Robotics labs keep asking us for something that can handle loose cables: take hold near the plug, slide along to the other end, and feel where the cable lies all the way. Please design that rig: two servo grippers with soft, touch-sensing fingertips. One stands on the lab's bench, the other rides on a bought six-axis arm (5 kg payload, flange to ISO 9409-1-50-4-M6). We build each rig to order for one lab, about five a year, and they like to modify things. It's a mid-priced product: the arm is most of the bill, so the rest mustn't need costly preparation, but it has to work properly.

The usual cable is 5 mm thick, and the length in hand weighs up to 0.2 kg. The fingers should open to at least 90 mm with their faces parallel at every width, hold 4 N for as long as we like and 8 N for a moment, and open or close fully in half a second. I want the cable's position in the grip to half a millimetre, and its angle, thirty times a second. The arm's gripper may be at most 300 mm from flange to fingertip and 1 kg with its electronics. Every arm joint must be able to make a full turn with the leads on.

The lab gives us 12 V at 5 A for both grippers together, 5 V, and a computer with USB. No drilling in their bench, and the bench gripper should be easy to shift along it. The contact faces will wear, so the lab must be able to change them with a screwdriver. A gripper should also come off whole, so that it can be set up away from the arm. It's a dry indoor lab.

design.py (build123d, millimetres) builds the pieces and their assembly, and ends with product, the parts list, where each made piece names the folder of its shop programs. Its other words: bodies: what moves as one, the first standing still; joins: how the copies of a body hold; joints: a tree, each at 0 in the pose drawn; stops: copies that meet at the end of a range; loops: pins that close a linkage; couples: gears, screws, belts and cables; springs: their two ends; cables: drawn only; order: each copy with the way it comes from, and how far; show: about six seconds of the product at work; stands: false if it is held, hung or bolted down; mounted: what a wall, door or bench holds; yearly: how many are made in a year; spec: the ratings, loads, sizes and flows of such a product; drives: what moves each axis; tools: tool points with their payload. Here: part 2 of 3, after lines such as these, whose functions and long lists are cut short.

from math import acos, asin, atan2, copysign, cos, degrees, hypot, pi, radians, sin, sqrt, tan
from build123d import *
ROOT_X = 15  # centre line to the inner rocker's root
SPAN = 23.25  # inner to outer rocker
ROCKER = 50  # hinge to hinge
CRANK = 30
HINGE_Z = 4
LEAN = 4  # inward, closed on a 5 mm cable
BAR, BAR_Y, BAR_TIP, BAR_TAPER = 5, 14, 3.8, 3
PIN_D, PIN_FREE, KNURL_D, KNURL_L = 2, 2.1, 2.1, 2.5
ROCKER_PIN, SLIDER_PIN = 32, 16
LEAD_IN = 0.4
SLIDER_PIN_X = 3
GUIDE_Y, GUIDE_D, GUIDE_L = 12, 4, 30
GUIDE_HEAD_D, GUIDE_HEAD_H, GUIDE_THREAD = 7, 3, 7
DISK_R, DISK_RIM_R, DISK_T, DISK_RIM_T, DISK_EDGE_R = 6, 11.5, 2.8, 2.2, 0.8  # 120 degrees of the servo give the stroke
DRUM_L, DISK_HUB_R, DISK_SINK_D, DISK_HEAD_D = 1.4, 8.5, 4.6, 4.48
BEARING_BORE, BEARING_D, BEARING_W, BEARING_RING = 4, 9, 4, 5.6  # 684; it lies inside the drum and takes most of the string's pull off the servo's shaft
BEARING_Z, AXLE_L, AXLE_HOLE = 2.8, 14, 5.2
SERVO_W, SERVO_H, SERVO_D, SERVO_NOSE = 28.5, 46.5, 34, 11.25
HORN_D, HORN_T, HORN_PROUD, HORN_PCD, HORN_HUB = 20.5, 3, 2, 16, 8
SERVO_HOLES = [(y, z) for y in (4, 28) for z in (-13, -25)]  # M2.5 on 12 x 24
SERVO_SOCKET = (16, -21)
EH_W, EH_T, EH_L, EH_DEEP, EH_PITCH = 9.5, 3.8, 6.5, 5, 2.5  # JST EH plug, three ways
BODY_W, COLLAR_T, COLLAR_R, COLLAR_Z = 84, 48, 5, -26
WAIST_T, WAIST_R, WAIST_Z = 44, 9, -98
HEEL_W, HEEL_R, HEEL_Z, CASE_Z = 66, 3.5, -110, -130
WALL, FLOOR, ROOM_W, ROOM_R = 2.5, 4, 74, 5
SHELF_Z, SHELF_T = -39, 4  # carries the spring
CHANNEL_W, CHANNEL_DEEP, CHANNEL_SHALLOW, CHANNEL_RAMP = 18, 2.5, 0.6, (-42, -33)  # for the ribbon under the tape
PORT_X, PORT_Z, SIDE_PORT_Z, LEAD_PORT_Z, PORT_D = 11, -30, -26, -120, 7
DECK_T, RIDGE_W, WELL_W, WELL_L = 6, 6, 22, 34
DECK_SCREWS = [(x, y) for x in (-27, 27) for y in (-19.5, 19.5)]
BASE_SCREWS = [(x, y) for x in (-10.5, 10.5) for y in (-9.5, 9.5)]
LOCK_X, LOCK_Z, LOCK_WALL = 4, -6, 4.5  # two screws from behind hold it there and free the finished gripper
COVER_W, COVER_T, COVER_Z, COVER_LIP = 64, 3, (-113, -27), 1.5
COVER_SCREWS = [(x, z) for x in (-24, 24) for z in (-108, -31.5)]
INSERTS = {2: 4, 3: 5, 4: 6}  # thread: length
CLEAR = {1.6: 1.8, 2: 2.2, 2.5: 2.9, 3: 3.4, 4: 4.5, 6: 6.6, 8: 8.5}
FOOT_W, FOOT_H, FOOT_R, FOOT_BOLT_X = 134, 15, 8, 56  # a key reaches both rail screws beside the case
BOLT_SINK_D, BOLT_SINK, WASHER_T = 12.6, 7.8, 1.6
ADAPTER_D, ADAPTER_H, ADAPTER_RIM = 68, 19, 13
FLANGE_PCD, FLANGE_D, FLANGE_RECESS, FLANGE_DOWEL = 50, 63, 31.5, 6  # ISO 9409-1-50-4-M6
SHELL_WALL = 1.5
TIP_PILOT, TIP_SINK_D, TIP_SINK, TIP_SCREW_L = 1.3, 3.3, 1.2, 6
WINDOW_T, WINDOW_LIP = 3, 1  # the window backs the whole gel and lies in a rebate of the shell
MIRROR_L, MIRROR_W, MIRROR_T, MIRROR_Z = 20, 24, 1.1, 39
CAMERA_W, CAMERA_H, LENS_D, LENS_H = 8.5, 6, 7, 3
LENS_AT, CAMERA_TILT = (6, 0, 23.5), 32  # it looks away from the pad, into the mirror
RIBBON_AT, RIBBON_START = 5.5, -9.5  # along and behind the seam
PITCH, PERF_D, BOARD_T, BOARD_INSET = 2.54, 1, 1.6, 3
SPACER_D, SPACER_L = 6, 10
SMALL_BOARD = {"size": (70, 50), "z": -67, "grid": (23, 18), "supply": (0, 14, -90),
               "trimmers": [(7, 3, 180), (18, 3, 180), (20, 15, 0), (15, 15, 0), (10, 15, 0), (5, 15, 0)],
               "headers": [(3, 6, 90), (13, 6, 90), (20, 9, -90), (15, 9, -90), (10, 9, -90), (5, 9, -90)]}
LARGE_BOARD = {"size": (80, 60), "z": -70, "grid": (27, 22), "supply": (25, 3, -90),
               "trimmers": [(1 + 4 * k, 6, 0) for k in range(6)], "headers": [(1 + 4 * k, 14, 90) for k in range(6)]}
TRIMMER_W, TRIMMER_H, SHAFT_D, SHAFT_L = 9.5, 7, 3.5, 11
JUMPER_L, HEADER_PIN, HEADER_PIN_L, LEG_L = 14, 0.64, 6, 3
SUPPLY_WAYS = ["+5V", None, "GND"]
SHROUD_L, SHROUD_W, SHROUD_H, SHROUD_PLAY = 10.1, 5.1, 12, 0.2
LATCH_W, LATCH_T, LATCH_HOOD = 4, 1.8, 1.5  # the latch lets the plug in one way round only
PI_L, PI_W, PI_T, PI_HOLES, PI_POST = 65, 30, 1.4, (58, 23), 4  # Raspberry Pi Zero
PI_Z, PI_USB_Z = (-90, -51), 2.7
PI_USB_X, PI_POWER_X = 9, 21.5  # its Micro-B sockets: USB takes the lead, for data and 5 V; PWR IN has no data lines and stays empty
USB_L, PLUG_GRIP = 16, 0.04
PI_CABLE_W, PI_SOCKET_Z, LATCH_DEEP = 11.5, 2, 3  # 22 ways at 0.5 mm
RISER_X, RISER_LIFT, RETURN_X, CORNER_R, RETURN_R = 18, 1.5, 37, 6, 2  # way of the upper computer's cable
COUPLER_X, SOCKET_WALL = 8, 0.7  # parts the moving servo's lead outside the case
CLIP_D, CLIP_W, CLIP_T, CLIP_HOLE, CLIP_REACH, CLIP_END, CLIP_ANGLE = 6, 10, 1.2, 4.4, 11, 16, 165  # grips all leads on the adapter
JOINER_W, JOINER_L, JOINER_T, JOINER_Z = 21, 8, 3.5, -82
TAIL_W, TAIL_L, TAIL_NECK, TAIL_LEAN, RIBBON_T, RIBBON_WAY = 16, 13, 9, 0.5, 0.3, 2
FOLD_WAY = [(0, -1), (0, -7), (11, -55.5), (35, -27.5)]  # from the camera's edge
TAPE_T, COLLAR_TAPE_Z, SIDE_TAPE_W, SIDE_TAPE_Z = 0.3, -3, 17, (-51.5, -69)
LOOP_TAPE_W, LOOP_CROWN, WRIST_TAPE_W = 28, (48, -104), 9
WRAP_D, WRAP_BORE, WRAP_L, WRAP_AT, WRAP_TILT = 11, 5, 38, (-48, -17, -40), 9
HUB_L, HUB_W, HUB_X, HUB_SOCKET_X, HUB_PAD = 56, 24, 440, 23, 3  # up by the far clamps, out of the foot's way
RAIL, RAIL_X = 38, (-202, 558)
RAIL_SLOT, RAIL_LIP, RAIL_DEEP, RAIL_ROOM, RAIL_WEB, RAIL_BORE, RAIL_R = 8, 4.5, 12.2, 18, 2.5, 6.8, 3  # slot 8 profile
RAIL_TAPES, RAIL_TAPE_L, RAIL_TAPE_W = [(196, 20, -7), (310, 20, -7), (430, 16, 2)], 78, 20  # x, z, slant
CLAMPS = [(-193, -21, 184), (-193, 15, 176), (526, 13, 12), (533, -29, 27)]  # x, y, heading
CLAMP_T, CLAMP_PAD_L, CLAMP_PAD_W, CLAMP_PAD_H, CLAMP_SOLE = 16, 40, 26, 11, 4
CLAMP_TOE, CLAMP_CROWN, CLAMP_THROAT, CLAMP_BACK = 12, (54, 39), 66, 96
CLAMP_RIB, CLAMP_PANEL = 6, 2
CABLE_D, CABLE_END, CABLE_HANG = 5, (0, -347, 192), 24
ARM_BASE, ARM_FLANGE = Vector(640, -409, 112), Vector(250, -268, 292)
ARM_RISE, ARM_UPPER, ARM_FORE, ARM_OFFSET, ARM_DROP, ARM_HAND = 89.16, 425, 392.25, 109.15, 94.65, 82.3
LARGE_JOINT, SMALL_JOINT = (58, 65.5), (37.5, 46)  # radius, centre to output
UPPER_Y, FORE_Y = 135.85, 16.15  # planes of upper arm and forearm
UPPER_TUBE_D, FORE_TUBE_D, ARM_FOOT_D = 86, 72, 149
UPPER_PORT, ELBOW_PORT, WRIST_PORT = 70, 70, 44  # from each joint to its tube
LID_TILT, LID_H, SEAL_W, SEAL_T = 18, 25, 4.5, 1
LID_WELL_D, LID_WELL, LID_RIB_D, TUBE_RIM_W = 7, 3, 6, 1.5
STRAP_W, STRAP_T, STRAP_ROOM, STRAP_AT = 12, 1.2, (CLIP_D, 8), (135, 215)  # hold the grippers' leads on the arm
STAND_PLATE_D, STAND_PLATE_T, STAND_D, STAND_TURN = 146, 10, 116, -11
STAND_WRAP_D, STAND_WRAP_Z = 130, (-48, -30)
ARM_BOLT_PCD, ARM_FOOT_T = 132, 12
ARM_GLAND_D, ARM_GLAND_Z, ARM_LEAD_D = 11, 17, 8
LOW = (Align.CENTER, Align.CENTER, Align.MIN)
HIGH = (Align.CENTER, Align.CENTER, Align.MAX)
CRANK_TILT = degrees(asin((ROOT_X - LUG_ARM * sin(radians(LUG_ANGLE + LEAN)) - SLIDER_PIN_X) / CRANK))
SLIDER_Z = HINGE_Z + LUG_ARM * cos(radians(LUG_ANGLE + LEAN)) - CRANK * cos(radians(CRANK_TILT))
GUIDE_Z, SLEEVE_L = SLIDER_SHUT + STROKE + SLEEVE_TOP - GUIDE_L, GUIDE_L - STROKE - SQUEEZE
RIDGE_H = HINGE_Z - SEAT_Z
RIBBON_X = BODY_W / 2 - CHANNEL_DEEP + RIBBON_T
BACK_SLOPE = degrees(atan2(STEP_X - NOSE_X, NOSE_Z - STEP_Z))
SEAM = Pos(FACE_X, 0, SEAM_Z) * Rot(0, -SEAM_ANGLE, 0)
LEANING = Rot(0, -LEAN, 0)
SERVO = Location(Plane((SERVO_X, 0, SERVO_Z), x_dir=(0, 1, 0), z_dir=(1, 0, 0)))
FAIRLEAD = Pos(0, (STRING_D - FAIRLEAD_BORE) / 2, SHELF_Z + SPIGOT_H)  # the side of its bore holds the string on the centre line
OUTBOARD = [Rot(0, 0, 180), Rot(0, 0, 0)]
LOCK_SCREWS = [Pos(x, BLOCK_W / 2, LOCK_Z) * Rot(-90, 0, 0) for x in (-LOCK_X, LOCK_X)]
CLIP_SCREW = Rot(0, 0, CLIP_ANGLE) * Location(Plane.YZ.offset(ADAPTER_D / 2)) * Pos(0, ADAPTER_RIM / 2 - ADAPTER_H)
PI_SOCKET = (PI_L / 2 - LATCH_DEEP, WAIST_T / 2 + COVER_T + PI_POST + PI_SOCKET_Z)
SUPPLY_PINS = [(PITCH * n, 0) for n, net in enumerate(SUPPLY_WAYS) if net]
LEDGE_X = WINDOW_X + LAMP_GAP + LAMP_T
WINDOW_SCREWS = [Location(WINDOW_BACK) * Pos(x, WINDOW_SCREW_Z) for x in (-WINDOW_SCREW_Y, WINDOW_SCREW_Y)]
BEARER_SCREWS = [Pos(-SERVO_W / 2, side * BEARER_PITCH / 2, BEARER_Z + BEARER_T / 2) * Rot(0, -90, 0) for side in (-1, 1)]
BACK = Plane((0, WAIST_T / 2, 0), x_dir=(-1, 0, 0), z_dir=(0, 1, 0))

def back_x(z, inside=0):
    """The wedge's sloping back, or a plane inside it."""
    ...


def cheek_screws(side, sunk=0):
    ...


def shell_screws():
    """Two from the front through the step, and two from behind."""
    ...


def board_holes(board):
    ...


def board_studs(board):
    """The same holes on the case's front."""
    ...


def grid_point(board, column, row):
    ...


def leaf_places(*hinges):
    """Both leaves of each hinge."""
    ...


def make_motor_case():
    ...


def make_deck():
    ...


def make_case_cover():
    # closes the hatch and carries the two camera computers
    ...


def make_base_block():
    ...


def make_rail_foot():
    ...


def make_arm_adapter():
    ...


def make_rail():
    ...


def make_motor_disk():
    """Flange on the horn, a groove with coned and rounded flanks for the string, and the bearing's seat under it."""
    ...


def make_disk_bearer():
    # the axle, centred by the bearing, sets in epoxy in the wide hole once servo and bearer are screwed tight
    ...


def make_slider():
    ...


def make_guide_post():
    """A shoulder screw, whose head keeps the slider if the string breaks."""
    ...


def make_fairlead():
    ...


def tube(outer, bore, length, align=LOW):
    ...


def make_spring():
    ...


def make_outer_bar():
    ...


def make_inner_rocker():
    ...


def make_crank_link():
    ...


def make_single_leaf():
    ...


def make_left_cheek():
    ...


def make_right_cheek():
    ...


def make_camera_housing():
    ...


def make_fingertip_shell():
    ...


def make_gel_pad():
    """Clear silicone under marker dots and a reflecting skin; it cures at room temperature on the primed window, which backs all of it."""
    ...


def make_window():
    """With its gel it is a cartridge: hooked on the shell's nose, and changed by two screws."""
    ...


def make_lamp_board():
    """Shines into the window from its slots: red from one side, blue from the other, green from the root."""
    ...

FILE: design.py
# ---------------------------------------------------------------- boards

def perforated_board(board):
    holes = [at * Wire.make_circle(PERF_D / 2) for at in GridLocations(PITCH, PITCH, *board["grid"])]
    holes += [Pos(at) * Wire.make_circle(CLEAR[2] / 2) for at in board_holes(board)]
    with BuildPart() as part:
        extrude(Face(Wire.make_rect(*board["size"]), holes), amount=BOARD_T, dir=(0, 0, 1), clean=False)
    return part.part


def make_small_trimmer_board():
    return perforated_board(SMALL_BOARD)


def make_large_trimmer_board():
    return perforated_board(LARGE_BOARD)


def make_hub_board():
    with BuildPart() as board:
        Box(HUB_L, HUB_W, BOARD_T, align=LOW)
    return board.part


# ---------------------------------------------------------------- bought parts

def screw(d, length, head_d, head_h, key=0, dome=0.0):
    """With a hexagon socket for that key, or else a cross recess."""
    with BuildPart() as part:
        Cylinder(head_d / 2, head_h, align=LOW)
        fillet(part.edges().group_by(Axis.Z)[-1], dome or d / 10)
        Cylinder(d / 2, length, align=HIGH)
        chamfer(part.edges().group_by(Axis.Z)[0], d / 8)
        with BuildSketch(Plane.XY.offset(head_h)):
            if key:
                RegularPolygon(key / 2, 6, major_radius=False)
            else:
                Rectangle(d, d / 4)
                Rectangle(d / 4, d)
        extrude(amount=-0.55 * head_h, mode=Mode.SUBTRACT)
    return part.part


def countersunk_screw(d, length, head_d, key):
    with BuildPart() as part:
        Cylinder(d / 2, length, align=HIGH)
        chamfer(part.edges().group_by(Axis.Z)[0], d / 8)
        Cone(d / 2, head_d / 2, (head_d - d) / 2, align=HIGH)
        with BuildSketch():
            RegularPolygon(key / 2, 6, major_radius=False)
        extrude(amount=-0.4 * d, mode=Mode.SUBTRACT)
    return part.part


def nut(d, flats, height):
    with BuildPart() as part:
        with BuildSketch():
            RegularPolygon(flats / 2, 6, major_radius=False, rotation=30)
            Circle(d / 2, mode=Mode.SUBTRACT)
        extrude(amount=height)
    return part.part


def dowel(d, length):
    with BuildPart() as pin:
        Cylinder(d / 2, length, align=LOW)
        chamfer(pin.edges().filter_by(GeomType.CIRCLE), d / 10)
    return pin.part


def knurled_pin(length):
    plain = dowel(PIN_D, length)
    with BuildPart() as pin:
        add(plain)
        Cylinder(KNURL_D / 2, KNURL_L, align=LOW)
    return pin.part


def insert(thread):
    return tube(thread + 1, thread, INSERTS[thread], HIGH)


def make_slot_nut():
    half = [(4.35, -6.4), (6.75, -4), (6.75, 0), (3.9, 0), (3.9, 1.2)]
    with BuildPart() as nut:
        with BuildSketch(Plane.YZ.offset(-8)):
            Polygon(*half, *[(-y, z) for y, z in half[::-1]], align=None)
        extrude(amount=22)
        Hole(3)
    return nut.part


def make_servo():
    with BuildPart() as servo:
        with BuildSketch(Plane.XY.offset(-HORN_PROUD)):
            with Locations((0, SERVO_H / 2 - SERVO_NOSE)):
                RectangleRounded(SERVO_W, SERVO_H, 3)
        extrude(amount=-SERVO_D)
        Cylinder(HORN_D / 2 + 0.2, HORN_T + 0.2, align=HIGH, mode=Mode.SUBTRACT)
        Cylinder(HORN_HUB / 2 + 0.03, 2 * HORN_T + 2, align=HIGH, mode=Mode.SUBTRACT)
        with Locations(*[Pos(side * SERVO_W / 2, y, z) * Rot(0, 90, 0) for side in (-1, 1) for y, z in SERVO_HOLES]):
            Cylinder(1.25, 8, mode=Mode.SUBTRACT)
        with Locations((SERVO_W / 2, *SERVO_SOCKET)):
            Box(2 * EH_DEEP, EH_W, EH_T, mode=Mode.SUBTRACT)
    return servo.part


def make_servo_horn():
    with BuildPart() as horn:
        Cylinder(HORN_D / 2, HORN_T, align=HIGH)
        with PolarLocations(HORN_PCD / 2, 8):
            Hole(1)
        Cylinder(HORN_HUB / 2, 2 * HORN_T + 2, align=HIGH)
        Cylinder(HORN_HUB / 2, HORN_PROUD, align=LOW)
        chamfer(horn.edges().group_by(Axis.Z)[-1], LEAD_IN)
    return horn.part


def block(length, width, height):
    with BuildPart() as part:
        Box(length, width, height, align=LOW)
    return part.part


def make_hub_socket():
    with BuildPart() as socket:
        Box(EH_T + 2 * SOCKET_WALL, EH_W + 2 * SOCKET_WALL, EH_DEEP + 1, align=LOW)
        with Locations((0, 0, 1)):
            Box(EH_T, EH_W, EH_DEEP, align=LOW, mode=Mode.SUBTRACT)
    return socket.part


def make_lead_coupler():
    socket = make_hub_socket()
    with BuildPart() as coupler:
        add(socket)
        mirror(about=Plane.XY)
    return coupler.part


def make_lead_clip():
    """Drawn shut by its screw, which stands at the origin."""
    r = CLIP_D / 2 + CLIP_T
    with BuildPart() as clip:
        with BuildSketch(Plane.XZ):
            with Locations((-CLIP_REACH, 0)):
                Rectangle(CLIP_END, 2 * CLIP_T, align=Align.MIN)
                with Locations((0, r)):
                    Circle(r)
                    Circle(CLIP_D / 2, mode=Mode.SUBTRACT)
        extrude(amount=CLIP_W / 2, both=True)
        fillet(clip.edges().filter_by(Axis.Z).group_by(Axis.X)[-1], 0.4 * CLIP_W)
        Hole(CLIP_HOLE / 2)
    return clip.part


def make_camera():
    with BuildPart() as camera:
        Box(CAMERA_W, CAMERA_W, CAMERA_H, align=LOW)
        Cylinder(LENS_D / 2, CAMERA_H + LENS_H, align=LOW)
        fillet(camera.edges().group_by(Axis.Z)[-1], 1)
    return camera.part


def make_ribbon_joiner():
    with BuildPart() as joiner:
        Box(JOINER_T, JOINER_W, JOINER_L, align=LOW)
        with Locations((0, 0, 0), (0, 0, JOINER_L)):
            Box(RIBBON_T - PLUG_GRIP, TAIL_W, 2 * LATCH_DEEP, mode=Mode.SUBTRACT)
        with Locations((JOINER_T / 2, 0, 2), (JOINER_T / 2, 0, JOINER_L - 2)):
            Box(1, JOINER_W, 0.5, mode=Mode.SUBTRACT)  # edges of the two latches
    return joiner.part


def make_ribbon_tail():
    """The wide, stiffened end of the camera's flat cable."""
    spine, half = [(0, -3), (0, 1), (-TAIL_LEAN, TAIL_L)], [(TAIL_W / 2, -3), (TAIL_W / 2, TAIL_L - 4), (TAIL_NECK / 2, TAIL_L)]
    with BuildPart() as tail:
        with BuildSketch(Plane.XZ):
            Polygon(*[(x + RIBBON_T / 2, z) for x, z in spine], *[(x - RIBBON_T / 2, z) for x, z in spine[::-1]], align=None)
        extrude(amount=TAIL_W, both=True)
        with BuildSketch(Plane.YZ):
            Polygon(*half, *[(-y, z) for y, z in half[::-1]], align=None)
        extrude(amount=TAIL_L, both=True, mode=Mode.INTERSECT)
    return tail.part


def ribbon(plane, path, radius, width):
    with BuildPart() as strip:
        with BuildSketch(plane):
            with BuildLine():
                FilletPolyline(*path, radius=radius)
            trace(line_width=RIBBON_T)
        extrude(amount=width / 2, both=True)
    return strip.part


def make_ribbon_fold():
    """The slack of that cable, where it hangs out under the lowest finger."""
    return ribbon(Plane.XZ, FOLD_WAY, 1.5, TAIL_NECK)


def make_side_ribbon():
    """From joiner to joiner along the case's channel."""
    shallow, joiner, top = BODY_W / 2 - CHANNEL_SHALLOW / 2, (BODY_W + JOINER_T) / 2, JOINER_Z + JOINER_L
    path = [(RIBBON_X, RIDGE_H + LATCH_DEEP), (RIBBON_X, CHANNEL_RAMP[1]), (shallow, CHANNEL_RAMP[0]), (shallow, SIDE_TAPE_Z[1]), (joiner, top + 1), (joiner, top - LATCH_DEEP)]
    return ribbon(Plane.XZ, path, RETURN_R, TAIL_W)


def camera_cable(side, *runs):
    """Narrows below the lower joiner and is folded at 45 degrees toward the case's back."""
    half = PI_CABLE_W / 2
    edge = [(half, PI_Z[0] + half), (TAIL_W / 2, JOINER_Z), (TAIL_W / 2, JOINER_Z + LATCH_DEEP)]
    with BuildPart() as cable:
        with BuildSketch(Plane.YZ.offset(side * (BODY_W + JOINER_T) / 2)):
            Polygon((half, PI_Z[0] - half), *edge, *[(-y, z) for y, z in edge[::-1]], align=None)
        extrude(amount=RIBBON_T / 2, both=True)
        add(list(runs))
    return cable.part


def corner_run(side, x, y):
    """Round the case's rear corner to that place."""
    out = side * (BODY_W + JOINER_T) / 2
    return ribbon(Plane.XY.offset(PI_Z[0]), [(out, PI_CABLE_W / 2), (out, y), (side * x, y)], CORNER_R, PI_CABLE_W)


def make_short_camera_cable():
    return camera_cable(-1, corner_run(-1, *PI_SOCKET))


def make_long_camera_cable():
    """Two more folds take it up the cover, under both computers."""
    half, y = PI_CABLE_W / 2, WAIST_T / 2 + COVER_T + RISER_LIFT
    with BuildPart() as riser:
        with BuildSketch(Plane.XZ.offset(-y)):
            Polygon((RISER_X + half, PI_Z[0] - half), (RISER_X + half, PI_Z[1] + half), (RISER_X - half, PI_Z[1] - half), (RISER_X - half, PI_Z[0] + half), align=None)
        extrude(amount=RIBBON_T / 2, both=True)
    back = ribbon(Plane.XY.offset(PI_Z[1]), [(RISER_X + half, y), (RETURN_X, y), (RETURN_X, PI_SOCKET[1]), PI_SOCKET], RETURN_R, PI_CABLE_W)
    return camera_cable(1, corner_run(1, RISER_X + half, y), riser.part, back)


def make_camera_computer():
    with BuildPart() as pi:
        with BuildSketch():
            RectangleRounded(PI_L, PI_W, 3)
            with GridLocations(*PI_HOLES, 2, 2):
                Circle(1.375, mode=Mode.SUBTRACT)
        extrude(amount=PI_T)
        # processor, card slot, video socket, two USB sockets, camera socket
        for x, y, *size in ((-5, 0, 12, 12, 1.2), (-24.5, 2, 12, 11.5, 1.4), (-20, -11.3, 11, 7.4, 3.2), (PI_USB_X, -12.3, 8, 5.4, 2.7), (PI_POWER_X, -12.3, 8, 5.4, 2.7), (30.5, 0, 4, 16, 1.2)):
            with Locations((x, y, PI_T)):
                Box(*size, align=LOW)
        with Locations((PI_USB_X, -PI_W / 2, PI_USB_Z)):
            Box(6.9, 8, 1.8, mode=Mode.SUBTRACT)
        with Locations((PI_L / 2, 0, PI_SOCKET_Z)):
            Box(2 * LATCH_DEEP, PI_CABLE_W, RIBBON_T - PLUG_GRIP, mode=Mode.SUBTRACT)
    return pi.part


def make_usb_plug():
    with BuildPart() as plug:
        with BuildSketch():
            RectangleRounded(10.5, 6.5, 2)
        extrude(amount=USB_L)
        Box(6.9, 1.8 + PLUG_GRIP, 4, align=HIGH)  # Micro-B
    return plug.part


def trimmer(shaft):
    """Its shaft leaves the body at that place."""
    with BuildPart() as part:
        with Locations(shaft):
            Box(TRIMMER_W, TRIMMER_W, TRIMMER_H, align=HIGH)
            Cylinder(3, 2.5, align=LOW)
            Cylinder(SHAFT_D / 2, 2.5, align=LOW, mode=Mode.SUBTRACT)
        with GridLocations(PITCH, 0, 3, 1):
            Cylinder(0.3, LEG_L, align=HIGH)
    return part.part


TOP_SHAFT, SIDE_SHAFT = Pos(0, 0, TRIMMER_H), Pos(0, TRIMMER_H / 2, TRIMMER_W / 2) * Rot(-90, 0, 0)


def make_trimmer_shaft():
    with BuildPart() as shaft:
        Cylinder(SHAFT_D / 2, SHAFT_L, align=LOW)
        with Locations((0, 0, SHAFT_L)):
            Box(SHAFT_D, 0.7, 2, mode=Mode.SUBTRACT)
    return shaft.part


def make_pin_header():
    with BuildPart() as header:
        with Locations((0, 0), (PITCH, 0)):
            Box(PITCH, PITCH, PITCH, align=LOW)
            with Locations((0, 0, -LEG_L)):
                Box(HEADER_PIN, HEADER_PIN, LEG_L + PITCH + HEADER_PIN_L, align=LOW)
    return header.part


def make_jumper_plug():
    with BuildPart() as plug:
        with Locations((0, 0), (PITCH, 0)):
            Box(PITCH, PITCH, JUMPER_L, align=LOW)
            Box(HEADER_PIN, HEADER_PIN - PLUG_GRIP, HEADER_PIN_L + 1, align=LOW, mode=Mode.SUBTRACT)
    return plug.part


def supply_plug_outline(play=0):
    """Three ways side by side, with the latch toward -Y."""
    with BuildSketch() as outline:
        with Locations((PITCH, 0)):
            Rectangle(len(SUPPLY_WAYS) * PITCH + play, PITCH + play)
            Rectangle(LATCH_W + play, (PITCH + play) / 2 + LATCH_T, align=(Align.CENTER, Align.MAX))
    return outline.sketch


def make_supply_header():
    pocket = Plane.XY.offset(PITCH) * supply_plug_outline(SHROUD_PLAY)
    with BuildPart() as header:
        with Locations((PITCH, 0)):
            Box(SHROUD_L, SHROUD_W, SHROUD_H, align=LOW)
            Box(len(SUPPLY_WAYS) * PITCH, SHROUD_W / 2 + LATCH_HOOD, SHROUD_H, align=(Align.CENTER, Align.MAX, Align.MIN))
        extrude(pocket, amount=SHROUD_H, dir=(0, 0, 1), mode=Mode.SUBTRACT)
        chamfer(header.faces().sort_by(Axis.Z)[-1].inner_wires()[0].edges(), LEAD_IN)
        with Locations(*[(x, y, -LEG_L) for x, y in SUPPLY_PINS]):
            Box(HEADER_PIN, HEADER_PIN, LEG_L + PITCH + HEADER_PIN_L, align=LOW)
    return header.part


def make_supply_plug():
    outline = supply_plug_outline()
    with BuildPart() as plug:
        extrude(outline, amount=JUMPER_L, dir=(0, 0, 1))
        with Locations(*SUPPLY_PINS):
            Box(HEADER_PIN, HEADER_PIN - PLUG_GRIP, HEADER_PIN_L + 1, align=LOW, mode=Mode.SUBTRACT)
    return plug.part


def make_collar_tape():
    with BuildPart() as tape:
        with BuildSketch(Plane.XY.offset(COLLAR_Z)):
            RectangleRounded(BODY_W + 2 * TAPE_T, COLLAR_T + 2 * TAPE_T, COLLAR_R + TAPE_T)
            RectangleRounded(BODY_W, COLLAR_T, COLLAR_R, mode=Mode.SUBTRACT)
        extrude(amount=COLLAR_TAPE_Z - COLLAR_Z)
    return tape.part


def make_side_tape():
    with BuildPart() as tape:
        with BuildSketch():
            RectangleRounded(BODY_W + 2 * TAPE_T, WAIST_T + 2 * TAPE_T, WAIST_R + TAPE_T)
            RectangleRounded(BODY_W, WAIST_T, WAIST_R, mode=Mode.SUBTRACT)
        extrude(amount=SIDE_TAPE_W)
        split(bisect_by=Plane.YZ.offset(COVER_W / 2 + 0.5))
    return tape.part


def make_loop_tape():
    """Covers the ribbon's slack from the lower joiner down to the case's heel."""
    joiner = BODY_W / 2 + JOINER_T
    path = [(joiner, JOINER_Z + 1.5), (joiner, JOINER_Z - 2), LOOP_CROWN, (BODY_W / 2, HEEL_Z - 3), (HEEL_W / 2, CASE_Z + 4), (HEEL_W / 2, CASE_Z + 0.5)]
    with BuildPart() as tape:
        with BuildSketch(Plane.XZ):
            Polygon(*path, *[(x + TAPE_T, z) for x, z in path[::-1]], align=None)
        extrude(amount=LOOP_TAPE_W / 2, both=True)
    return tape.part


def make_wire_wrap():
    with BuildPart() as wrap:
        with BuildSketch(Plane.XZ):
            Polygon((WRAP_BORE / 2, 0), (WRAP_BORE / 2, -WRAP_L), (WRAP_D / 2, -WRAP_L), (WRAP_D / 2, -WRAP_L / 3), (WRAP_D / 3, 0), align=None)
        revolve(axis=Axis.Z)
    return wrap.part


def make_bench_clamp():
    with BuildPart() as clamp:
        with BuildSketch(Plane.XZ) as jaw:
            with BuildLine():
                knee = (CLAMP_BACK, sum(CLAMP_CROWN) - CLAMP_BACK)
                TangentArc(CLAMP_CROWN, (-CLAMP_TOE, CLAMP_SOLE), tangent=(-1, 0))
                TangentArc(CLAMP_CROWN, knee, tangent=(1, 0))
                Polyline(knee, (CLAMP_BACK, -RAIL), (CLAMP_THROAT, -RAIL), (CLAMP_THROAT, 0))
                RadiusArc((CLAMP_THROAT, 0), (CLAMP_THROAT - 15, 15), -15)
                Polyline((CLAMP_THROAT - 15, 15), (CLAMP_PAD_L / 2, CLAMP_PAD_H), (CLAMP_TOE, CLAMP_SOLE), (-CLAMP_TOE, CLAMP_SOLE))
            make_face()
        extrude(amount=CLAMP_T / 2, both=True)
        fillet(clamp.edges().filter_by(GeomType.CIRCLE).group_by(SortBy.RADIUS)[-1], 4)
        with BuildSketch(Plane.XZ.offset(-CLAMP_T / 2), Plane.XZ.offset(CLAMP_T / 2)):  # sunk panels inside the rim
            add(jaw.sketch_local)
            offset(amount=-CLAMP_RIB)
        extrude(amount=CLAMP_PANEL, both=True, mode=Mode.SUBTRACT)
    return clamp.part


def make_clamp_pad():
    with BuildPart() as pad:
        with BuildSketch():
            RectangleRounded(CLAMP_PAD_L, CLAMP_PAD_W, 6)
        extrude(amount=CLAMP_PAD_H)
        fillet(pad.edges().group_by(Axis.Z)[-1], 2)
        with Locations((5, 0, CLAMP_SOLE)):
            Box(CLAMP_PAD_L, CLAMP_T, CLAMP_PAD_H, align=LOW, mode=Mode.SUBTRACT)
    return pad.part


def make_cable_plug():
    with BuildPart() as plug:
        for z, width, thick in ((0, 10, 9), (-12, 12, 10), (-20, 20, 11), (-36, 20, 11)):
            with BuildSketch(Plane.XY.offset(z)):
                RectangleRounded(width, thick, 3.5)
        loft(ruled=True)
        with Locations(*[(0, y, -z) for y in (-5, 5) for z in (3, 6, 9)]):
            Box(14, 3, 1, mode=Mode.SUBTRACT)
        Hole(CABLE_D / 2 + 0.05)
    return plug.part


def lid_seat(r):
    return Pos(0, 0, 0.66 * r) * Rot(0, -LID_TILT, 0)


def arm_joint(r, output, port):
    """A sealed joint of the arm: axis Z, output below, port toward +X."""
    with BuildPart() as joint:
        with Locations((0, 0, -output)):
            Cylinder(r, output + 2 * r, align=LOW)
        with BuildSketch(Plane.YZ):
            Circle(r - 1)
        extrude(amount=port)
        split(bisect_by=Plane(lid_seat(r)), keep=Keep.BOTTOM)
        with BuildSketch(Plane.XY.offset(-r)):
            Circle(r + 1)
            Circle(r - SEAL_T, mode=Mode.SUBTRACT)
        extrude(amount=r - output, mode=Mode.SUBTRACT)
    return joint.part


def arm_band(r, width):
    return tube(2 * r, 2 * (r - SEAL_T), width, HIGH)


def lid_crown(r):
    return Pos(0, 0, 0.8 * r + LID_H) * Rot(0, -LID_TILT / 3, 0)


def lid_screws(r):
    return [lid_crown(r) * at * Pos(0, 0, -LID_WELL) for at in PolarLocations(0.62 * r, 3, 60).local_locations]


def arm_lid(r):
    crown, wells = lid_crown(r), lid_screws(r)
    rib = [(lid_seat(r) * Pos(2 - r / cos(radians(LID_TILT)), 0, 1.5)).position, (crown * Pos(2 - 0.95 * r, 0, -LID_H / 3)).position]
    with BuildPart() as lid:
        with BuildSketch(Plane(lid_seat(r))):
            Ellipse(r / cos(radians(LID_TILT)), r)
        with BuildSketch(Plane(crown)):
            Ellipse(0.95 * r, 0.94 * r)
        loft()
        fillet(lid.faces().filter_by(GeomType.PLANE).sort_by(Axis.Z)[-1].edges(), LID_H / 3)
        with BuildSketch(Plane(lid_seat(r))):
            Ellipse(r / cos(radians(LID_TILT)) + 1.5, r + 1)
        extrude(amount=3)
        with Locations(Plane(rib[0], z_dir=rib[1] - rib[0])):
            Cylinder(LID_RIB_D / 2, (rib[1] - rib[0]).length, align=LOW)
        with Locations(*wells):
            Cylinder(LID_WELL_D / 2, 2 * LID_WELL, align=LOW, mode=Mode.SUBTRACT)
            Cylinder(1.5, 3 * LID_WELL, align=HIGH, mode=Mode.SUBTRACT)
    return lid.part


def make_arm_foot():
    with BuildPart() as foot:
        Cylinder(ARM_FOOT_D / 2, ARM_FOOT_T, align=LOW)
        fillet(foot.edges().group_by(Axis.Z)[-1], 2)
        Cylinder(LARGE_JOINT[0], ARM_RISE - LARGE_JOINT[1], align=LOW)
        with PolarLocations(ARM_BOLT_PCD / 2, 4, 45):
            Hole(CLEAR[8] / 2)
        with PolarLocations(ARM_BOLT_PCD / 2 - 2, 2, 180, 180):
            Hole(4)  # for the locating pins
        with BuildSketch(Plane.YZ):
            with Locations((0, ARM_GLAND_Z)):
                Circle(ARM_GLAND_D / 2)
        extrude(amount=ARM_FOOT_D / 2 + ARM_GLAND_D)
    return foot.part


def make_arm_upper_tube():
    r, port = LARGE_JOINT[0], UPPER_PORT
    half = [(port, 0), (port, r - 1), (port + 15, UPPER_TUBE_D / 2)]
    with BuildPart() as link:
        with BuildSketch():
            Polygon(*[(ARM_UPPER - x, y) for x, y in half], *half[::-1], align=None)
        revolve(axis=Axis.X)
    return link.part


def make_arm_elbow():
    r, output = LARGE_JOINT
    with BuildPart() as elbow:
        with Locations(Pos(0, UPPER_Y - output, 0) * Rot(90, 0, 0)):
            Cone(r, 0.75 * r, UPPER_Y - output - FORE_Y + 0.75 * r, align=LOW)
        fillet(elbow.edges().sort_by(Axis.Y)[0], 4)
        with BuildSketch(Plane.YZ):
            with Locations((FORE_Y, 0)):
                Circle(FORE_TUBE_D / 2 + 1)
        extrude(amount=ELBOW_PORT)
    return elbow.part


def rod(d, length):
    with BuildPart() as part:
        Cylinder(d / 2, length, align=LOW)
    return part.part


def lead_strap(d):
    """Round a tube of the arm and the leads that lie on it."""
    with BuildPart() as strap:
        with BuildSketch():
            for grown, mode in ((STRAP_T, Mode.ADD), (0, Mode.SUBTRACT)):
                r = d / 2 + grown
                half = [(r * cos(radians(40)), r * sin(radians(40))), (r + STRAP_ROOM[0], (STRAP_ROOM[1] + grown) / 2)]
                Circle(r, mode=mode)
                Polygon(*[(x, -y) for x, y in half], *half[::-1], align=None, mode=mode)
        extrude(amount=STRAP_W / 2, both=True)
    return strap.part


def make_arm_flange():
    r, output = SMALL_JOINT
    with BuildPart() as flange:
        with BuildSketch(Plane.XZ):
            Polygon((0, 0), (0, output - ARM_HAND), (r, output - ARM_HAND), (r, -12), (r - 2, -10), (r - 2, -2), (FLANGE_D / 2, -1), (FLANGE_D / 2, 0), align=None)
        revolve(axis=Axis.Z)
        Hole(FLANGE_RECESS / 2, 6)
        with PolarLocations(FLANGE_PCD / 2, 4, 45):
            Hole(3, 10)
        with Locations((FLANGE_PCD / 2, 0)):
            Hole(FLANGE_DOWEL / 2, 6)
        with Locations(Rot(0, 0, -42) * Pos(r, 0, -22) * Rot(0, 90, 0)):
            Cylinder(5, 12)  # capped tool socket
    return flange.part


def make_arm_stand():
    # the arm's pedestal, down to the level of the bench top
    with BuildPart() as stand:
        Cylinder(STAND_PLATE_D / 2, STAND_PLATE_T, align=HIGH)
        chamfer(stand.edges().filter_by(GeomType.CIRCLE), 1.5)
        with BuildSketch(Plane.XY.offset(-STAND_PLATE_T)):
            Circle(STAND_D / 2)
            Circle(STAND_D / 2 - 4, mode=Mode.SUBTRACT)
        extrude(amount=STAND_PLATE_T - ARM_BASE.Z)
        with PolarLocations(ARM_BOLT_PCD / 2, 4, 45):
            Hole(CLEAR[8] / 2)
    return stand.part


def make_stand_wrap():
    """Packing film, taped round the pedestal."""
    with BuildPart() as wrap:
        with BuildSketch(Plane.XZ):
            Polygon((STAND_D / 2, -ARM_BASE.Z), (STAND_WRAP_D / 2 - 2, -ARM_BASE.Z), (STAND_WRAP_D / 2, STAND_WRAP_Z[0]), (STAND_D / 2 + 2, STAND_WRAP_Z[1]),
                    (STAND_D / 2, STAND_WRAP_Z[1]), align=None)
        revolve(axis=Axis.Z)
    return wrap.part


# ---------------------------------------------------------------- places

def arm_angles(flange):
    """Heading, lift of the upper arm and bend of the elbow, with wrist 2 upright and the flange facing -x."""
    wrist = flange + Vector(ARM_HAND, 0, ARM_DROP - ARM_RISE) - ARM_BASE
    level = hypot(wrist.X, wrist.Y)
    reach = sqrt(level ** 2 - ARM_OFFSET ** 2)
    chord = hypot(reach, wrist.Z)
    heading = atan2(wrist.Y, wrist.X) - asin(ARM_OFFSET / level)
    lift = atan2(wrist.Z, reach) + acos((ARM_UPPER ** 2 + chord ** 2 - ARM_FORE ** 2) / (2 * ARM_UPPER * chord))
    bend = acos((chord ** 2 - ARM_UPPER ** 2 - ARM_FORE ** 2) / (2 * ARM_UPPER * ARM_FORE))
    return degrees(heading), degrees(lift), degrees(bend)


def frame(origin, x_dir, z_dir):
    return Location(Plane(origin, x_dir=x_dir, z_dir=z_dir))


X, Y, Z = Vector(1, 0, 0), Vector(0, 1, 0), Vector(0, 0, 1)
WORLD = Location()
HEADING, LIFT, BEND = arm_angles(ARM_FLANGE)
SHOULDER = Pos(ARM_BASE + Z * ARM_RISE) * Rot(0, 0, HEADING)
STAND = Pos(ARM_BASE) * Rot(0, 0, STAND_TURN)
UPPER = SHOULDER * Rot(0, -LIFT, 0)
FORE = UPPER * Pos(ARM_UPPER, 0, 0) * Rot(0, BEND, 0)
WRIST = FORE * Pos(ARM_FORE, 0, 0) * Rot(0, LIFT - BEND, 0)
LARGE_JOINTS = [SHOULDER * Rot(0, 0, 90), UPPER * frame((0, UPPER_Y, 0), X, Y), UPPER * frame((ARM_UPPER, UPPER_Y, 0), -X, Y)]
SMALL_JOINTS = [FORE * frame((ARM_FORE, FORE_Y, 0), -X, -Y), WRIST * frame((0, ARM_OFFSET, 0), -Y, Z), frame(ARM_FLANGE + X * ARM_HAND, Z, X)]
FORE_TUBE_L = ARM_FORE - ELBOW_PORT - WRIST_PORT
FLANGE = frame(ARM_FLANGE, Z, -X)
FLANGE_BOLTS = PolarLocations(FLANGE_PCD / 2, 4, 45).locations
STAND_BOLTS = PolarLocations(ARM_BOLT_PCD / 2, 4, 45).locations

FIXED, MOVING = GRIPPERS = [Pos(0, 0, RAIL + FOOT_H - CASE_Z), FLANGE * Pos(0, 0, ADAPTER_H - CASE_Z)]
MOUNTS = [at * Pos(0, 0, CASE_Z - BOLT_SINK) for at in (*[FIXED * Pos(x, 0) for x in (-FOOT_BOLT_X, FOOT_BOLT_X)], *[MOVING * at for at in FLANGE_BOLTS])]
SIDES = [g * Rot(0, 0, turn) for g in GRIPPERS for turn in (0, 180)]
ROCKERS = [s * Pos(ROOT_X, 0, HINGE_Z) * LEANING for s in SIDES]
BARS = [s * Pos(ROOT_X + SPAN, y, HINGE_Z) * LEANING for s in SIDES for y in (-BAR_Y, BAR_Y)]

# for each finger: the inner rocker's root and top, then the outer bars'
LEAVES = [at * Pos(0, -BAR / 2, 0) * Rot(-90, 0, 0) for s in SIDES for x in (ROOT_X, ROOT_X + SPAN) for z in (0, ROCKER)
          for at in leaf_places(s * Pos(x, 0, HINGE_Z) * LEANING * Pos(0, 0, z))]
CRANKS = [s * Pos(SLIDER_PIN_X, 0, SLIDER_Z) * Rot(0, CRANK_TILT, 0) for s in SIDES]
TIPS = [r * Pos(0, 0, ROCKER) * Rot(0, LEAN, 0) for r in ROCKERS]
LAMP = frame((LEDGE_X, 0, 0), -Y, -X)
MIRROR = Pos(back_x(MIRROR_Z, SHELL_WALL), 0, MIRROR_Z) * Rot(0, -90 - BACK_SLOPE, 0)
CAMERA = Pos(LENS_AT) * Rot(0, CAMERA_TILT, 0) * Pos(0, 0, -CAMERA_H - LENS_H)
RIBBON = SEAM * Pos(RIBBON_AT, 0, RIBBON_START)
HEELS = [g * Pos(0, 0, CASE_Z) for g in GRIPPERS]
CLIP = HEELS[1] * CLIP_SCREW
COUPLER = MOVING * frame((COUPLER_X, (WAIST_T + EH_T) / 2 + SOCKET_WALL, LEAD_PORT_Z), Y, X)
COUPLER_ENDS = [COUPLER, COUPLER * Rot(0, 180, 0)]
LID_SCREWS = [joint * at for (r, _), places in ((LARGE_JOINT, LARGE_JOINTS), (SMALL_JOINT, SMALL_JOINTS)) for joint in places for at in lid_screws(r)]
SERVO_PLUG = SERVO * Pos(SERVO_W / 2 - EH_DEEP, *SERVO_SOCKET) * Rot(0, 90, 0)
COMPUTERS = [g * Location(BACK) * Pos(0, z, COVER_T + PI_POST) * Rot(0, 0, turn) for g in GRIPPERS for z, turn in zip(PI_Z[::-1], (180, 0))]
USB_PLUGS = [c * Pos(PI_USB_X, -PI_W / 2, PI_USB_Z) * Rot(90, 0, 0) for c in COMPUTERS]
JOINERS = [Pos(RIBBON_X, 0, RIDGE_H), Pos(BODY_W / 2 + JOINER_T / 2, 0, JOINER_Z)]
TAILS = [s * JOINERS[0] * Pos(0, 0, JOINER_L) for s in SIDES]
LAYOUTS = [SMALL_BOARD, LARGE_BOARD]
BOARDS = [g * frame((0, -WAIST_T / 2 - SPACER_L, b["z"]), -Z, -Y) for g, b in zip(GRIPPERS, LAYOUTS)]
STUDS = [g * stud for g, b in zip(GRIPPERS, LAYOUTS) for stud in board_studs(b)]


def on_board(k, parts):
    return [BOARDS[k] * Pos(*grid_point(LAYOUTS[k], column, row), BOARD_T) * Rot(0, 0, turn) for column, row, turn in parts]


SIDE_TRIMMERS, TOP_TRIMMERS = [on_board(k, b["trimmers"]) for k, b in enumerate(LAYOUTS)]
HEADERS = [at for k, b in enumerate(LAYOUTS) for at in on_board(k, b["headers"])]
SUPPLIES = [at for k, b in enumerate(LAYOUTS) for at in on_board(k, [b["supply"]])]
WRAP = MOVING * Pos(WRAP_AT) * Rot(0, WRAP_TILT, 0)
HUB = Pos(HUB_X, 0, RAIL + HUB_PAD)
HUB_SOCKETS = [HUB * Pos(x, 0, BOARD_T) for x in (-HUB_SOCKET_X, HUB_SOCKET_X)]
CLAMP_PLACES = [Pos(x, y, RAIL) * Rot(0, 0, heading) for x, y, heading in CLAMPS]
CABLE_PLUG = Pos(CABLE_END) * Rot(-CABLE_HANG, 0, 0) * Rot(0, 0, -35)

if __name__ == "__main__":
    case, deck, cover, base_block = make_motor_case(), make_deck(), make_case_cover(), make_base_block()
    disk, slider, post, fairlead, spring = make_motor_disk(), make_slider(), make_guide_post(), make_fairlead(), make_spring()
    bearer, inner_ring, outer_ring = make_disk_bearer(), tube(BEARING_RING, BEARING_BORE, BEARING_W), tube(BEARING_D, BEARING_RING + 0.06, BEARING_W)
    axle = dowel(BEARING_BORE - 0.02, AXLE_L)  # h8 at its smallest; retaining compound holds the bearing
    rocker, bar, crank, single_leaf = make_inner_rocker(), make_outer_bar(), make_crank_link(), make_single_leaf()
    left_cheek, right_cheek, housing, shell = make_left_cheek(), make_right_cheek(), make_camera_housing(), make_fingertip_shell()
    gel, window, lamp_board, camera, glass = make_gel_pad(), make_window(), make_lamp_board(), make_camera(), block(MIRROR_L, MIRROR_W, MIRROR_T)
    servo, horn, servo_plug, hub_socket = make_servo(), make_servo_horn(), block(EH_T + PLUG_GRIP, EH_W, EH_L), make_hub_socket()
    joiner, tail, computer, usb_plug = make_ribbon_joiner(), make_ribbon_tail(), make_camera_computer(), make_usb_plug()
    side_trimmer, top_trimmer, shaft, header, jumper = trimmer(SIDE_SHAFT), trimmer(TOP_SHAFT), make_trimmer_shaft(), make_pin_header(), make_jumper_plug()
    supply_header, supply_plug = make_supply_header(), make_supply_plug()
    collar_tape, side_tape, loop_tape, rail_tape = make_collar_tape(), make_side_tape(), make_loop_tape(), block(RAIL_TAPE_L, RAIL_TAPE_W, TAPE_T)
    hub_pad, spacer, slot_nut, clamp, clamp_pad = block(HUB_L - 6, 6, HUB_PAD), tube(SPACER_D, CLEAR[2], SPACER_L), make_slot_nut(), make_bench_clamp(), make_clamp_pad()
    m2_insert, m3_insert, m4_insert, rocker_pin, slider_pin = insert(2), insert(3), insert(4), knurled_pin(ROCKER_PIN), knurled_pin(SLIDER_PIN)
    deck_screw, base_screw, cover_screw = screw(4, 12, 8, 3.1, dome=1.6), screw(4, 10, 7, 4, key=3), screw(3, 8, 5.7, 1.65, key=2, dome=1.4)
    servo_screw, disk_screw, board_screw = screw(2.5, 8, 4.5, 2.5, key=2), countersunk_screw(2, 5, DISK_HEAD_D, 1.3), screw(2, 16, 4, 1.6, dome=0.8)
    computer_screw, tip_screw = screw(2.2, 6.5, 4.2, 1.8, dome=0.8), screw(1.6, TIP_SCREW_L, 3, 1.1, dome=0.5)
    window_screw, lid_screw = screw(2, 6, 4, 1.6, dome=0.8), screw(3, 2 * LID_WELL, 5.6, 2.4, dome=1.2)
    side_ribbon, short_cable, long_cable = make_side_ribbon(), make_short_camera_cable(), make_long_camera_cable()
    mount_bolt, washer, stand_bolt, stand_nut = screw(6, 20, 10, 6, key=5), tube(12, 6.4, WASHER_T), screw(8, 30, 13, 8, key=6), nut(8, 13, 6.8)
    upper_joint, large_lid, small_lid = arm_joint(*LARGE_JOINT, UPPER_PORT), arm_lid(LARGE_JOINT[0]), arm_lid(SMALL_JOINT[0])
    upper_strap, fore_strap = lead_strap(UPPER_TUBE_D), lead_strap(FORE_TUBE_D)
    (large_seal, large_rim), (small_seal, small_rim) = [(arm_band(r, SEAL_W), arm_band(r, output - r - SEAL_W)) for r, output in (LARGE_JOINT, SMALL_JOINT)]
    assembly = Compound(children=[
        Pos(0, 0, RAIL / 2) * make_rail(),  # Rail-1
        HEELS[0] * make_rail_foot(),  # Rail foot-1
        HEELS[1] * make_arm_adapter(),  # Arm adapter-1
        *[heel * base_block for heel in HEELS],  # Base block
        *[heel * at * m4_insert for heel in HEELS for at in LOCK_SCREWS],  # Lock insert
        *[heel * at * Pos(0, 0, LOCK_WALL) * base_screw for heel in HEELS for at in LOCK_SCREWS],  # Lock screw
        *[g * case for g in GRIPPERS],  # Motor case
        *[g * deck for g in GRIPPERS],  # Deck
        *[g * Location(BACK) * cover for g in GRIPPERS],  # Case cover
        *[g * SERVO * servo for g in GRIPPERS],  # Servo
        *[g * SERVO * horn for g in GRIPPERS],  # Servo horn
        *[g * SERVO * disk for g in GRIPPERS],  # Motor disk
        *[g * SERVO * Pos(0, 0, BEARING_Z) * axle for g in GRIPPERS],  # Disk axle
        *[g * SERVO * Pos(0, 0, BEARING_Z) * inner_ring for g in GRIPPERS],  # Bearing inner ring
        *[g * SERVO * Pos(0, 0, BEARING_Z) * outer_ring for g in GRIPPERS],  # Bearing outer ring
        *[g * SERVO * bearer for g in GRIPPERS],  # Disk bearer
        *[g * SERVO * at * m4_insert for g in GRIPPERS for at in BEARER_SCREWS],  # Bearer insert
        *[g * SERVO * at * Pos(0, 0, FLOOR) * base_screw for g in GRIPPERS for at in BEARER_SCREWS],  # Bearer screw
        *[g * Pos(0, 0, SLIDER_Z) * slider for g in GRIPPERS],  # Slider
        *[s * Pos(0, GUIDE_Y, GUIDE_Z) * post for s in SIDES],  # Guide post
        *[g * FAIRLEAD * fairlead for g in GRIPPERS],  # Fairlead
        *[g * Pos(0, 0, SHELF_Z) * spring for g in GRIPPERS],  # Spring
        *[c * crank for c in CRANKS],  # Crank link
        *[c * Pos(0, SLIDER_PIN / 2, 0) * Rot(90, 0, 0) * slider_pin for c in CRANKS],  # Slider pin
        *[c * Pos(0, ROCKER_PIN / 2, CRANK) * Rot(90, 0, 0) * rocker_pin for c in CRANKS],  # Rocker pin
        *[r * rocker for r in ROCKERS],  # Inner rocker
        *[b * OUTBOARD[j % 2] * bar for j, b in enumerate(BARS)],  # Outer bar
        *[at * single_leaf for at in LEAVES],  # Single leaf
        *[t * left_cheek for t in TIPS],  # Left cheek
        *[t * right_cheek for t in TIPS],  # Right cheek
        *[t * housing for t in TIPS],  # Camera housing
        *[t * shell for t in TIPS],  # Fingertip shell
        *[t * gel for t in TIPS],  # Gel pad
        *[t * window for t in TIPS],  # Window
        *[t * at * m2_insert for t in TIPS for at in WINDOW_SCREWS],  # Window insert
        *[t * at * Pos(0, 0, WINDOW_T) * window_screw for t in TIPS for at in WINDOW_SCREWS],  # Window screw
        *[t * LAMP * lamp_board for t in TIPS],  # Lamp board
        *[t * MIRROR * glass for t in TIPS],  # Mirror
        *[t * CAMERA * camera for t in TIPS],  # Camera
        *[t * at * tip_screw for t in TIPS for at in shell_screws()],  # Shell screw
        *[t * at * tip_screw for t in TIPS for side in (-1, 1) for at in cheek_screws(side, TIP_SINK)],  # Cheek screw
        *[s * at * joiner for s in SIDES for at in JOINERS],  # Ribbon joiner
        *[at * tail for at in TAILS],  # Ribbon tail
        TIPS[3] * RIBBON * Pos((RIBBON_WAY - RIBBON_T) / 2, 0) * make_ribbon_fold(),  # Ribbon fold-1
        *[s * side_ribbon for s in SIDES],  # Side ribbon
        *[g * short_cable for g in GRIPPERS],  # Short camera cable
        *[g * long_cable for g in GRIPPERS],  # Long camera cable
        *[c * computer for c in COMPUTERS],  # Camera computer
        *[c * at * Pos(0, 0, PI_T) * computer_screw for c in COMPUTERS for at in GridLocations(*PI_HOLES, 2, 2)],  # Computer screw
        *[at * usb_plug for at in USB_PLUGS],  # USB plug
        BOARDS[0] * make_small_trimmer_board(),  # Small trimmer board-1
        BOARDS[1] * make_large_trimmer_board(),  # Large trimmer board-1
        *[at * side_trimmer for at in SIDE_TRIMMERS],  # Side trimmer
        *[at * SIDE_SHAFT * shaft for at in SIDE_TRIMMERS],  # Side trimmer shaft
        *[at * top_trimmer for at in TOP_TRIMMERS],  # Top trimmer
        *[at * TOP_SHAFT * shaft for at in TOP_TRIMMERS],  # Top trimmer shaft
        *[at * header for at in HEADERS],  # Pin header
        *[at * Pos(0, 0, PITCH) * jumper for at in HEADERS],  # Jumper plug
        *[at * supply_header for at in SUPPLIES],  # Supply header
        *[at * Pos(0, 0, PITCH) * supply_plug for at in SUPPLIES],  # Supply plug
        *[at * spacer for at in STUDS],  # Board spacer
        *[at * Pos(0, 0, SPACER_L + BOARD_T) * board_screw for at in STUDS],  # Board screw
        *[at * m2_insert for at in STUDS],  # Board insert
        *[g * Pos(x, y, 0) * deck_screw for g in GRIPPERS for x, y in DECK_SCREWS],  # Deck screw
        *[g * Pos(x, y, -DECK_T) * m4_insert for g in GRIPPERS for x, y in DECK_SCREWS],  # Deck insert
        *[g * Pos(x, y, CASE_Z + FLOOR) * base_screw for g in GRIPPERS for x, y in BASE_SCREWS],  # Base screw
        *[g * Pos(x, y, CASE_Z) * m4_insert for g in GRIPPERS for x, y in BASE_SCREWS],  # Base insert
        *[g * Location(BACK) * Pos(x, z, COVER_T) * cover_screw for g in GRIPPERS for x, z in COVER_SCREWS],  # Cover screw
        *[g * Location(BACK) * Pos(x, z) * m3_insert for g in GRIPPERS for x, z in COVER_SCREWS],  # Cover insert
        *[s * Pos(0, GUIDE_Y, GUIDE_Z) * m3_insert for s in SIDES],  # Guide insert
        *[g * SERVO * Pos(-SERVO_W / 2 - 5, y, z) * Rot(0, -90, 0) * servo_screw for g in GRIPPERS for y, z in SERVO_HOLES],  # Servo screw
        *[g * SERVO * at * Pos(0, 0, DISK_RIM_T - (DISK_SINK_D - DISK_HEAD_D) / 2) * disk_screw for g in GRIPPERS for at in PolarLocations(HORN_PCD / 2, 4, 45)],  # Disk screw
        *[g * SERVO_PLUG * servo_plug for g in GRIPPERS],  # Servo plug
        *[at * Pos(0, 0, 1) * servo_plug for at in HUB_SOCKETS + COUPLER_ENDS],  # Servo plug
        COUPLER * make_lead_coupler(),  # Lead coupler-1
        CLIP * make_lead_clip(),  # Lead clip-1
        CLIP * m4_insert,  # Clip insert-1
        CLIP * Pos(0, 0, 2 * CLIP_T) * screw(4, 8, 8, 3.1, dome=1.6),  # Clip screw-1
        *[g * collar_tape for g in GRIPPERS],  # Collar tape
        *[s * Pos(0, 0, z) * side_tape for s in SIDES for z in SIDE_TAPE_Z],  # Side tape
        *[s * loop_tape for s in SIDES],  # Loop tape
        WRAP * make_wire_wrap(),  # Wire wrap-1
        HUB * make_hub_board(),  # Hub board-1
        *[at * hub_socket for at in HUB_SOCKETS],  # Hub socket
        *[Pos(HUB_X, side * (HUB_W / 2 - 3), RAIL) * hub_pad for side in (-1, 1)],  # Hub pad
        *[Pos(x, 0, RAIL - RAIL_LIP) * slot_nut for x in (-FOOT_BOLT_X, FOOT_BOLT_X)],  # Slot nut
        *[at * washer for at in MOUNTS],  # Mount washer
        *[at * Pos(0, 0, WASHER_T) * mount_bolt for at in MOUNTS],  # Mount bolt
        FLANGE * Pos(FLANGE_PCD / 2, 0, -6) * dowel(FLANGE_DOWEL, 12),  # Flange dowel-1
        *[Pos(x, -RAIL / 2, z) * Rot(0, slant, 0) * Rot(90, 0, 0) * rail_tape for x, z, slant in RAIL_TAPES],  # Rail tape
        *[at * clamp for at in CLAMP_PLACES],  # Bench clamp
        *[at * clamp_pad for at in CLAMP_PLACES],  # Clamp pad
        CABLE_PLUG * make_cable_plug(),  # Cable plug-1
        CABLE_PLUG * Pos(0, 0, -45) * block(13.9, 4.45, 9),  # Cable plug tip-1
        STAND * make_arm_stand(),  # Arm stand-1
        STAND * make_stand_wrap(),  # Stand wrap-1
        *[STAND * at * Pos(0, 0, -STAND_PLATE_T) * Rot(180, 0, 0) * stand_bolt for at in STAND_BOLTS],  # Stand bolt
        *[STAND * at * Pos(0, 0, ARM_FOOT_T) * stand_nut for at in STAND_BOLTS],  # Stand nut
        STAND * make_arm_foot(),  # Arm foot-1
        LARGE_JOINTS[0] * arm_joint(*LARGE_JOINT, UPPER_Y - LARGE_JOINT[1]),  # Arm base joint-1
        *[at * upper_joint for at in LARGE_JOINTS[1:]],  # Arm upper joint
        UPPER * Pos(0, UPPER_Y, 0) * make_arm_upper_tube(),  # Arm upper tube-1
        FORE * make_arm_elbow(),  # Arm elbow-1
        FORE * frame((ELBOW_PORT, FORE_Y, 0), Y, X) * rod(FORE_TUBE_D, FORE_TUBE_L),  # Arm fore tube-1
        FORE * frame((ARM_FORE - WRIST_PORT, FORE_Y, 0), Y, X) * arm_band(FORE_TUBE_D / 2 + SEAL_T, SEAL_W),  # Arm tube ring-1
        FORE * frame((ARM_FORE - WRIST_PORT, FORE_Y, 0), Y, -X) * arm_band(SMALL_JOINT[0], TUBE_RIM_W),  # Arm tube rim-1
        *[UPPER * frame((x, UPPER_Y, 0), -Y, X) * upper_strap for x in STRAP_AT],  # Upper strap
        *[FORE * frame((x, FORE_Y, 0), -Y, X) * fore_strap for x in STRAP_AT],  # Fore strap
        SMALL_JOINTS[0] * arm_joint(*SMALL_JOINT, WRIST_PORT),  # Arm first wrist-1
        SMALL_JOINTS[1] * arm_joint(*SMALL_JOINT, ARM_OFFSET - FORE_Y - SMALL_JOINT[1]),  # Arm second wrist-1
        SMALL_JOINTS[2] * arm_joint(*SMALL_JOINT, ARM_DROP - SMALL_JOINT[1]),  # Arm third wrist-1
        *[at * large_lid for at in LARGE_JOINTS],  # Arm large lid
        *[at * Pos(0, 0, -LARGE_JOINT[0]) * large_seal for at in LARGE_JOINTS],  # Arm large ring
        *[at * Pos(0, 0, -LARGE_JOINT[0] - SEAL_W) * large_rim for at in LARGE_JOINTS],  # Arm large rim
        *[at * small_lid for at in SMALL_JOINTS],  # Arm small lid
        *[at * Pos(0, 0, -SMALL_JOINT[0]) * small_seal for at in SMALL_JOINTS],  # Arm small ring
        *[at * Pos(0, 0, -SMALL_JOINT[0] - SEAL_W) * small_rim for at in SMALL_JOINTS],  # Arm small rim
        *[at * lid_screw for at in LID_SCREWS],  # Arm lid screw
        SMALL_JOINTS[2] * Pos(0, 0, -SMALL_JOINT[1]) * tube(2 * (SMALL_JOINT[0] + TAPE_T), 2 * SMALL_JOINT[0], WRIST_TAPE_W, HIGH),  # Wrist tape-1
        FLANGE * make_arm_flange(),  # Arm flange-1
    ])


# ---------------------------------------------------------------- product

def copies(piece, k=0, each=1):
    """The k-th set of so many copies of a piece."""
    return [f"{piece}-{k * each + i + 1}" for i in range(each)]


def kit(k, counts):
    return [copy for piece, each in counts.items() for copy in copies(piece, k, each)]


def finger_leaves(i):
    return [copies("Single leaf", 4 * i + pair, 2) for pair in range(4)]


def point(place, at=(0, 0, 0)):
    return [round(v, 4) for v in (place * Pos(Vector(at))).position]


def way(place, direction):
    return [round(v, 6) for v in ((place * Pos(Vector(direction))).position - place.position).normalized()]


def thread(d, pitch, place, length, male=False):
    return {"male": male, "d": d, "pitch": pitch, "from": point(place), "to": point(place, (0, 0, -length))}


def made(piece, material, finish, **more):
    return {piece: {"folder": piece.lower().replace(" ", "_"), "material": material, "finish": finish, **more}}


def bought(name, material, finish, grams, **more):
    return {"bought": name, "material": material, "finish": finish, "grams": grams, **more}


BLACK, TAPE, CREAM, GREY, BLUE, RED = "#1d1c1b plastic", "#262422 plastic", "#e6dfcc plastic", "#6d665f paint", "#9dbbd0 plastic", "#dd3f26 plastic"
SOLDER_MASK = "#3f6b35 plastic"
UR5 = "Universal Robots UR5 six-axis arm with its joint motors, gears and brakes"
XM430 = "Dynamixel XM430-W210-T servo, 12 V 2.3 A, 3.0 N m"
GAFFER = "black gaffer tape"
PT16 = bought("thread-forming screw for plastics 1.6 x 6, pan head", "mild steel", "zinc steel", 0.12, threads=[thread(1.6, -0.64, WORLD, TIP_SCREW_L, True)])
PRINTED = ["Rail foot", "Arm adapter", "Base block", "Motor case", "Deck", "Case cover", "Motor disk", "Disk bearer", "Slider", "Crank link", "Inner rocker", "Outer bar",
           "Left cheek", "Right cheek", "Camera housing", "Fingertip shell"]
pieces = {
    **{name: entry for piece in PRINTED for name, entry in made(piece, "PA12", BLACK).items()},
    **made("Rail", "aluminium 6063-T6", "aluminium"),
    **made("Fairlead", "brass C360", "brass"),
    **made("Spring", "spring steel", "steel"),
    **made("Single leaf", "TPU", BLACK, flexible=True),
    **made("Gel pad", "silicone", "#cfcbd2 plastic"),
    **made("Window", "acrylic", "clear"),
    **made("Lamp board", "FR4", SOLDER_MASK),
    **made("Small trimmer board", "FR4", SOLDER_MASK),
    **made("Large trimmer board", "FR4", SOLDER_MASK),
    **made("Hub board", "FR4", SOLDER_MASK),
    "Servo": bought(XM430, "aluminium", "black paint", 78, threads=[thread(2.5, 0.45, Pos(-SERVO_W / 2, y, z) * Rot(0, -90, 0), 4) for y, z in SERVO_HOLES]),
    "Servo horn": bought(XM430, "aluminium", "aluminium", 4, threads=[thread(2, 0.4, at, HORN_T) for at in PolarLocations(HORN_PCD / 2, 4, 45)]),
    "Guide post": bought(f"shoulder screw {GUIDE_D} x {GUIDE_L}, M3, ground", "steel", "stainless steel", 4, threads=[thread(3, 0.5, WORLD, GUIDE_THREAD, True)]),
    "Servo plug": bought("JST EHR-3 plug, 3 A", "PA6", CREAM, 0.3),
    "Hub socket": bought("JST B3B-EH-A socket, 3 A", "PA6", CREAM, 0.3),
    "Hub pad": bought("double-sided foam tape, 3 mm", "foam", "grey plastic", 0.2),
    "Mirror": bought("front-surface mirror 20 x 24 x 1.1", "glass", "chrome", 1.3),
    "Camera": bought("OV5647 camera module with 72 degree lens, focused at 35 mm, 3.3 V", "PC", "black plastic", 1.5),
    "Ribbon tail": bought("polyimide flat cable, 15 ways", "PET", "#b8741c plastic", 0.3, flexible=True),
    "Ribbon fold": bought("polyimide flat cable, 15 ways, long", "PET", "#6e4a22 plastic", 0.4, flexible=True),
    "Side ribbon": bought("flat cable, 15 ways at 1 mm", "PET", "black plastic", 0.6, flexible=True),
    **{f"{size} camera cable": bought(f"flat cable for the Pi Zero's camera, 15 ways at 1 mm to 22 at 0.5 mm, {size.lower()}", "PET", "#8d877f plastic", grams, flexible=True)
       for size, grams in (("Short", 0.3), ("Long", 0.7))},
    "Lead coupler": bought("in-line coupler for two JST EHR-3 plugs, 3 A", "PA6", CREAM, 0.6),
    "Lead clip": bought("nylon P-clip 6 mm, 10 wide, M4, black", "PA6", "black plastic", 0.65, flexible=True),
    "Clip screw": {"bought": "ISO7045 M4x8", "finish": "blackened steel"},
    "Clip insert": {"bought": "INSERT M4x6"},
    "Lock screw": {"bought": "ISO4762 M4x10", "finish": "blackened steel"},
    "Lock insert": {"bought": "INSERT M4x6"},
    "Window screw": {"bought": "ISO7045 M2x6", "finish": "blackened steel"},
    "Window insert": {"bought": "INSERT M2x4"},
    "Ribbon joiner": bought("flat cable connector, double-ended, 15 ways", "PA6", CREAM, 1),
    "Camera computer": bought("Raspberry Pi Zero W, 5 V 1.5 W", "FR4", "#2f7a43 paint", 9),
    "USB plug": bought("USB Micro-B plug on its lead", "PVC", "white plastic", 2),
    "Side trimmer": bought("trimmer potentiometer 200 ohm 0.5 W with shaft, side adjust", "PBT", "#1f4fb4 plastic", 1),
    "Side trimmer shaft": bought("trimmer potentiometer 200 ohm 0.5 W with shaft, side adjust", "PA6", "white plastic", 0.1),
    "Top trimmer": bought("trimmer potentiometer 200 ohm 0.5 W with shaft, top adjust", "PBT", "#1f4fb4 plastic", 1),
    "Top trimmer shaft": bought("trimmer potentiometer 200 ohm 0.5 W with shaft, top adjust", "PA6", "white plastic", 0.1),
    "Pin header": bought("pin header 1 x 2, 2.54 mm", "brass", "black plastic", 0.15),
    "Jumper plug": bought("crimp socket plug 1 x 2, 2.54 mm", "PBT", "black plastic", 0.3),
    "Supply header": bought("Molex SL 171971-0003 shrouded header 1 x 3, 2.54 mm, 3 A, middle pin pulled", "PBT", "black plastic", 0.7),
    "Supply plug": bought("Molex SL 50-57-9403 latching crimp socket plug 1 x 3, 2.54 mm, 3 A, middle way blocked", "PBT", "black plastic", 0.5),
    "Board spacer": bought("nylon spacer 2.2 x 6 x 10", "PA6", CREAM, 0.3),
    "Board screw": {"bought": "ISO7045 M2x16", "finish": "zinc steel"},
    "Board insert": {"bought": "INSERT M2x4"},
    "Deck screw": {"bought": "ISO7045 M4x12"},
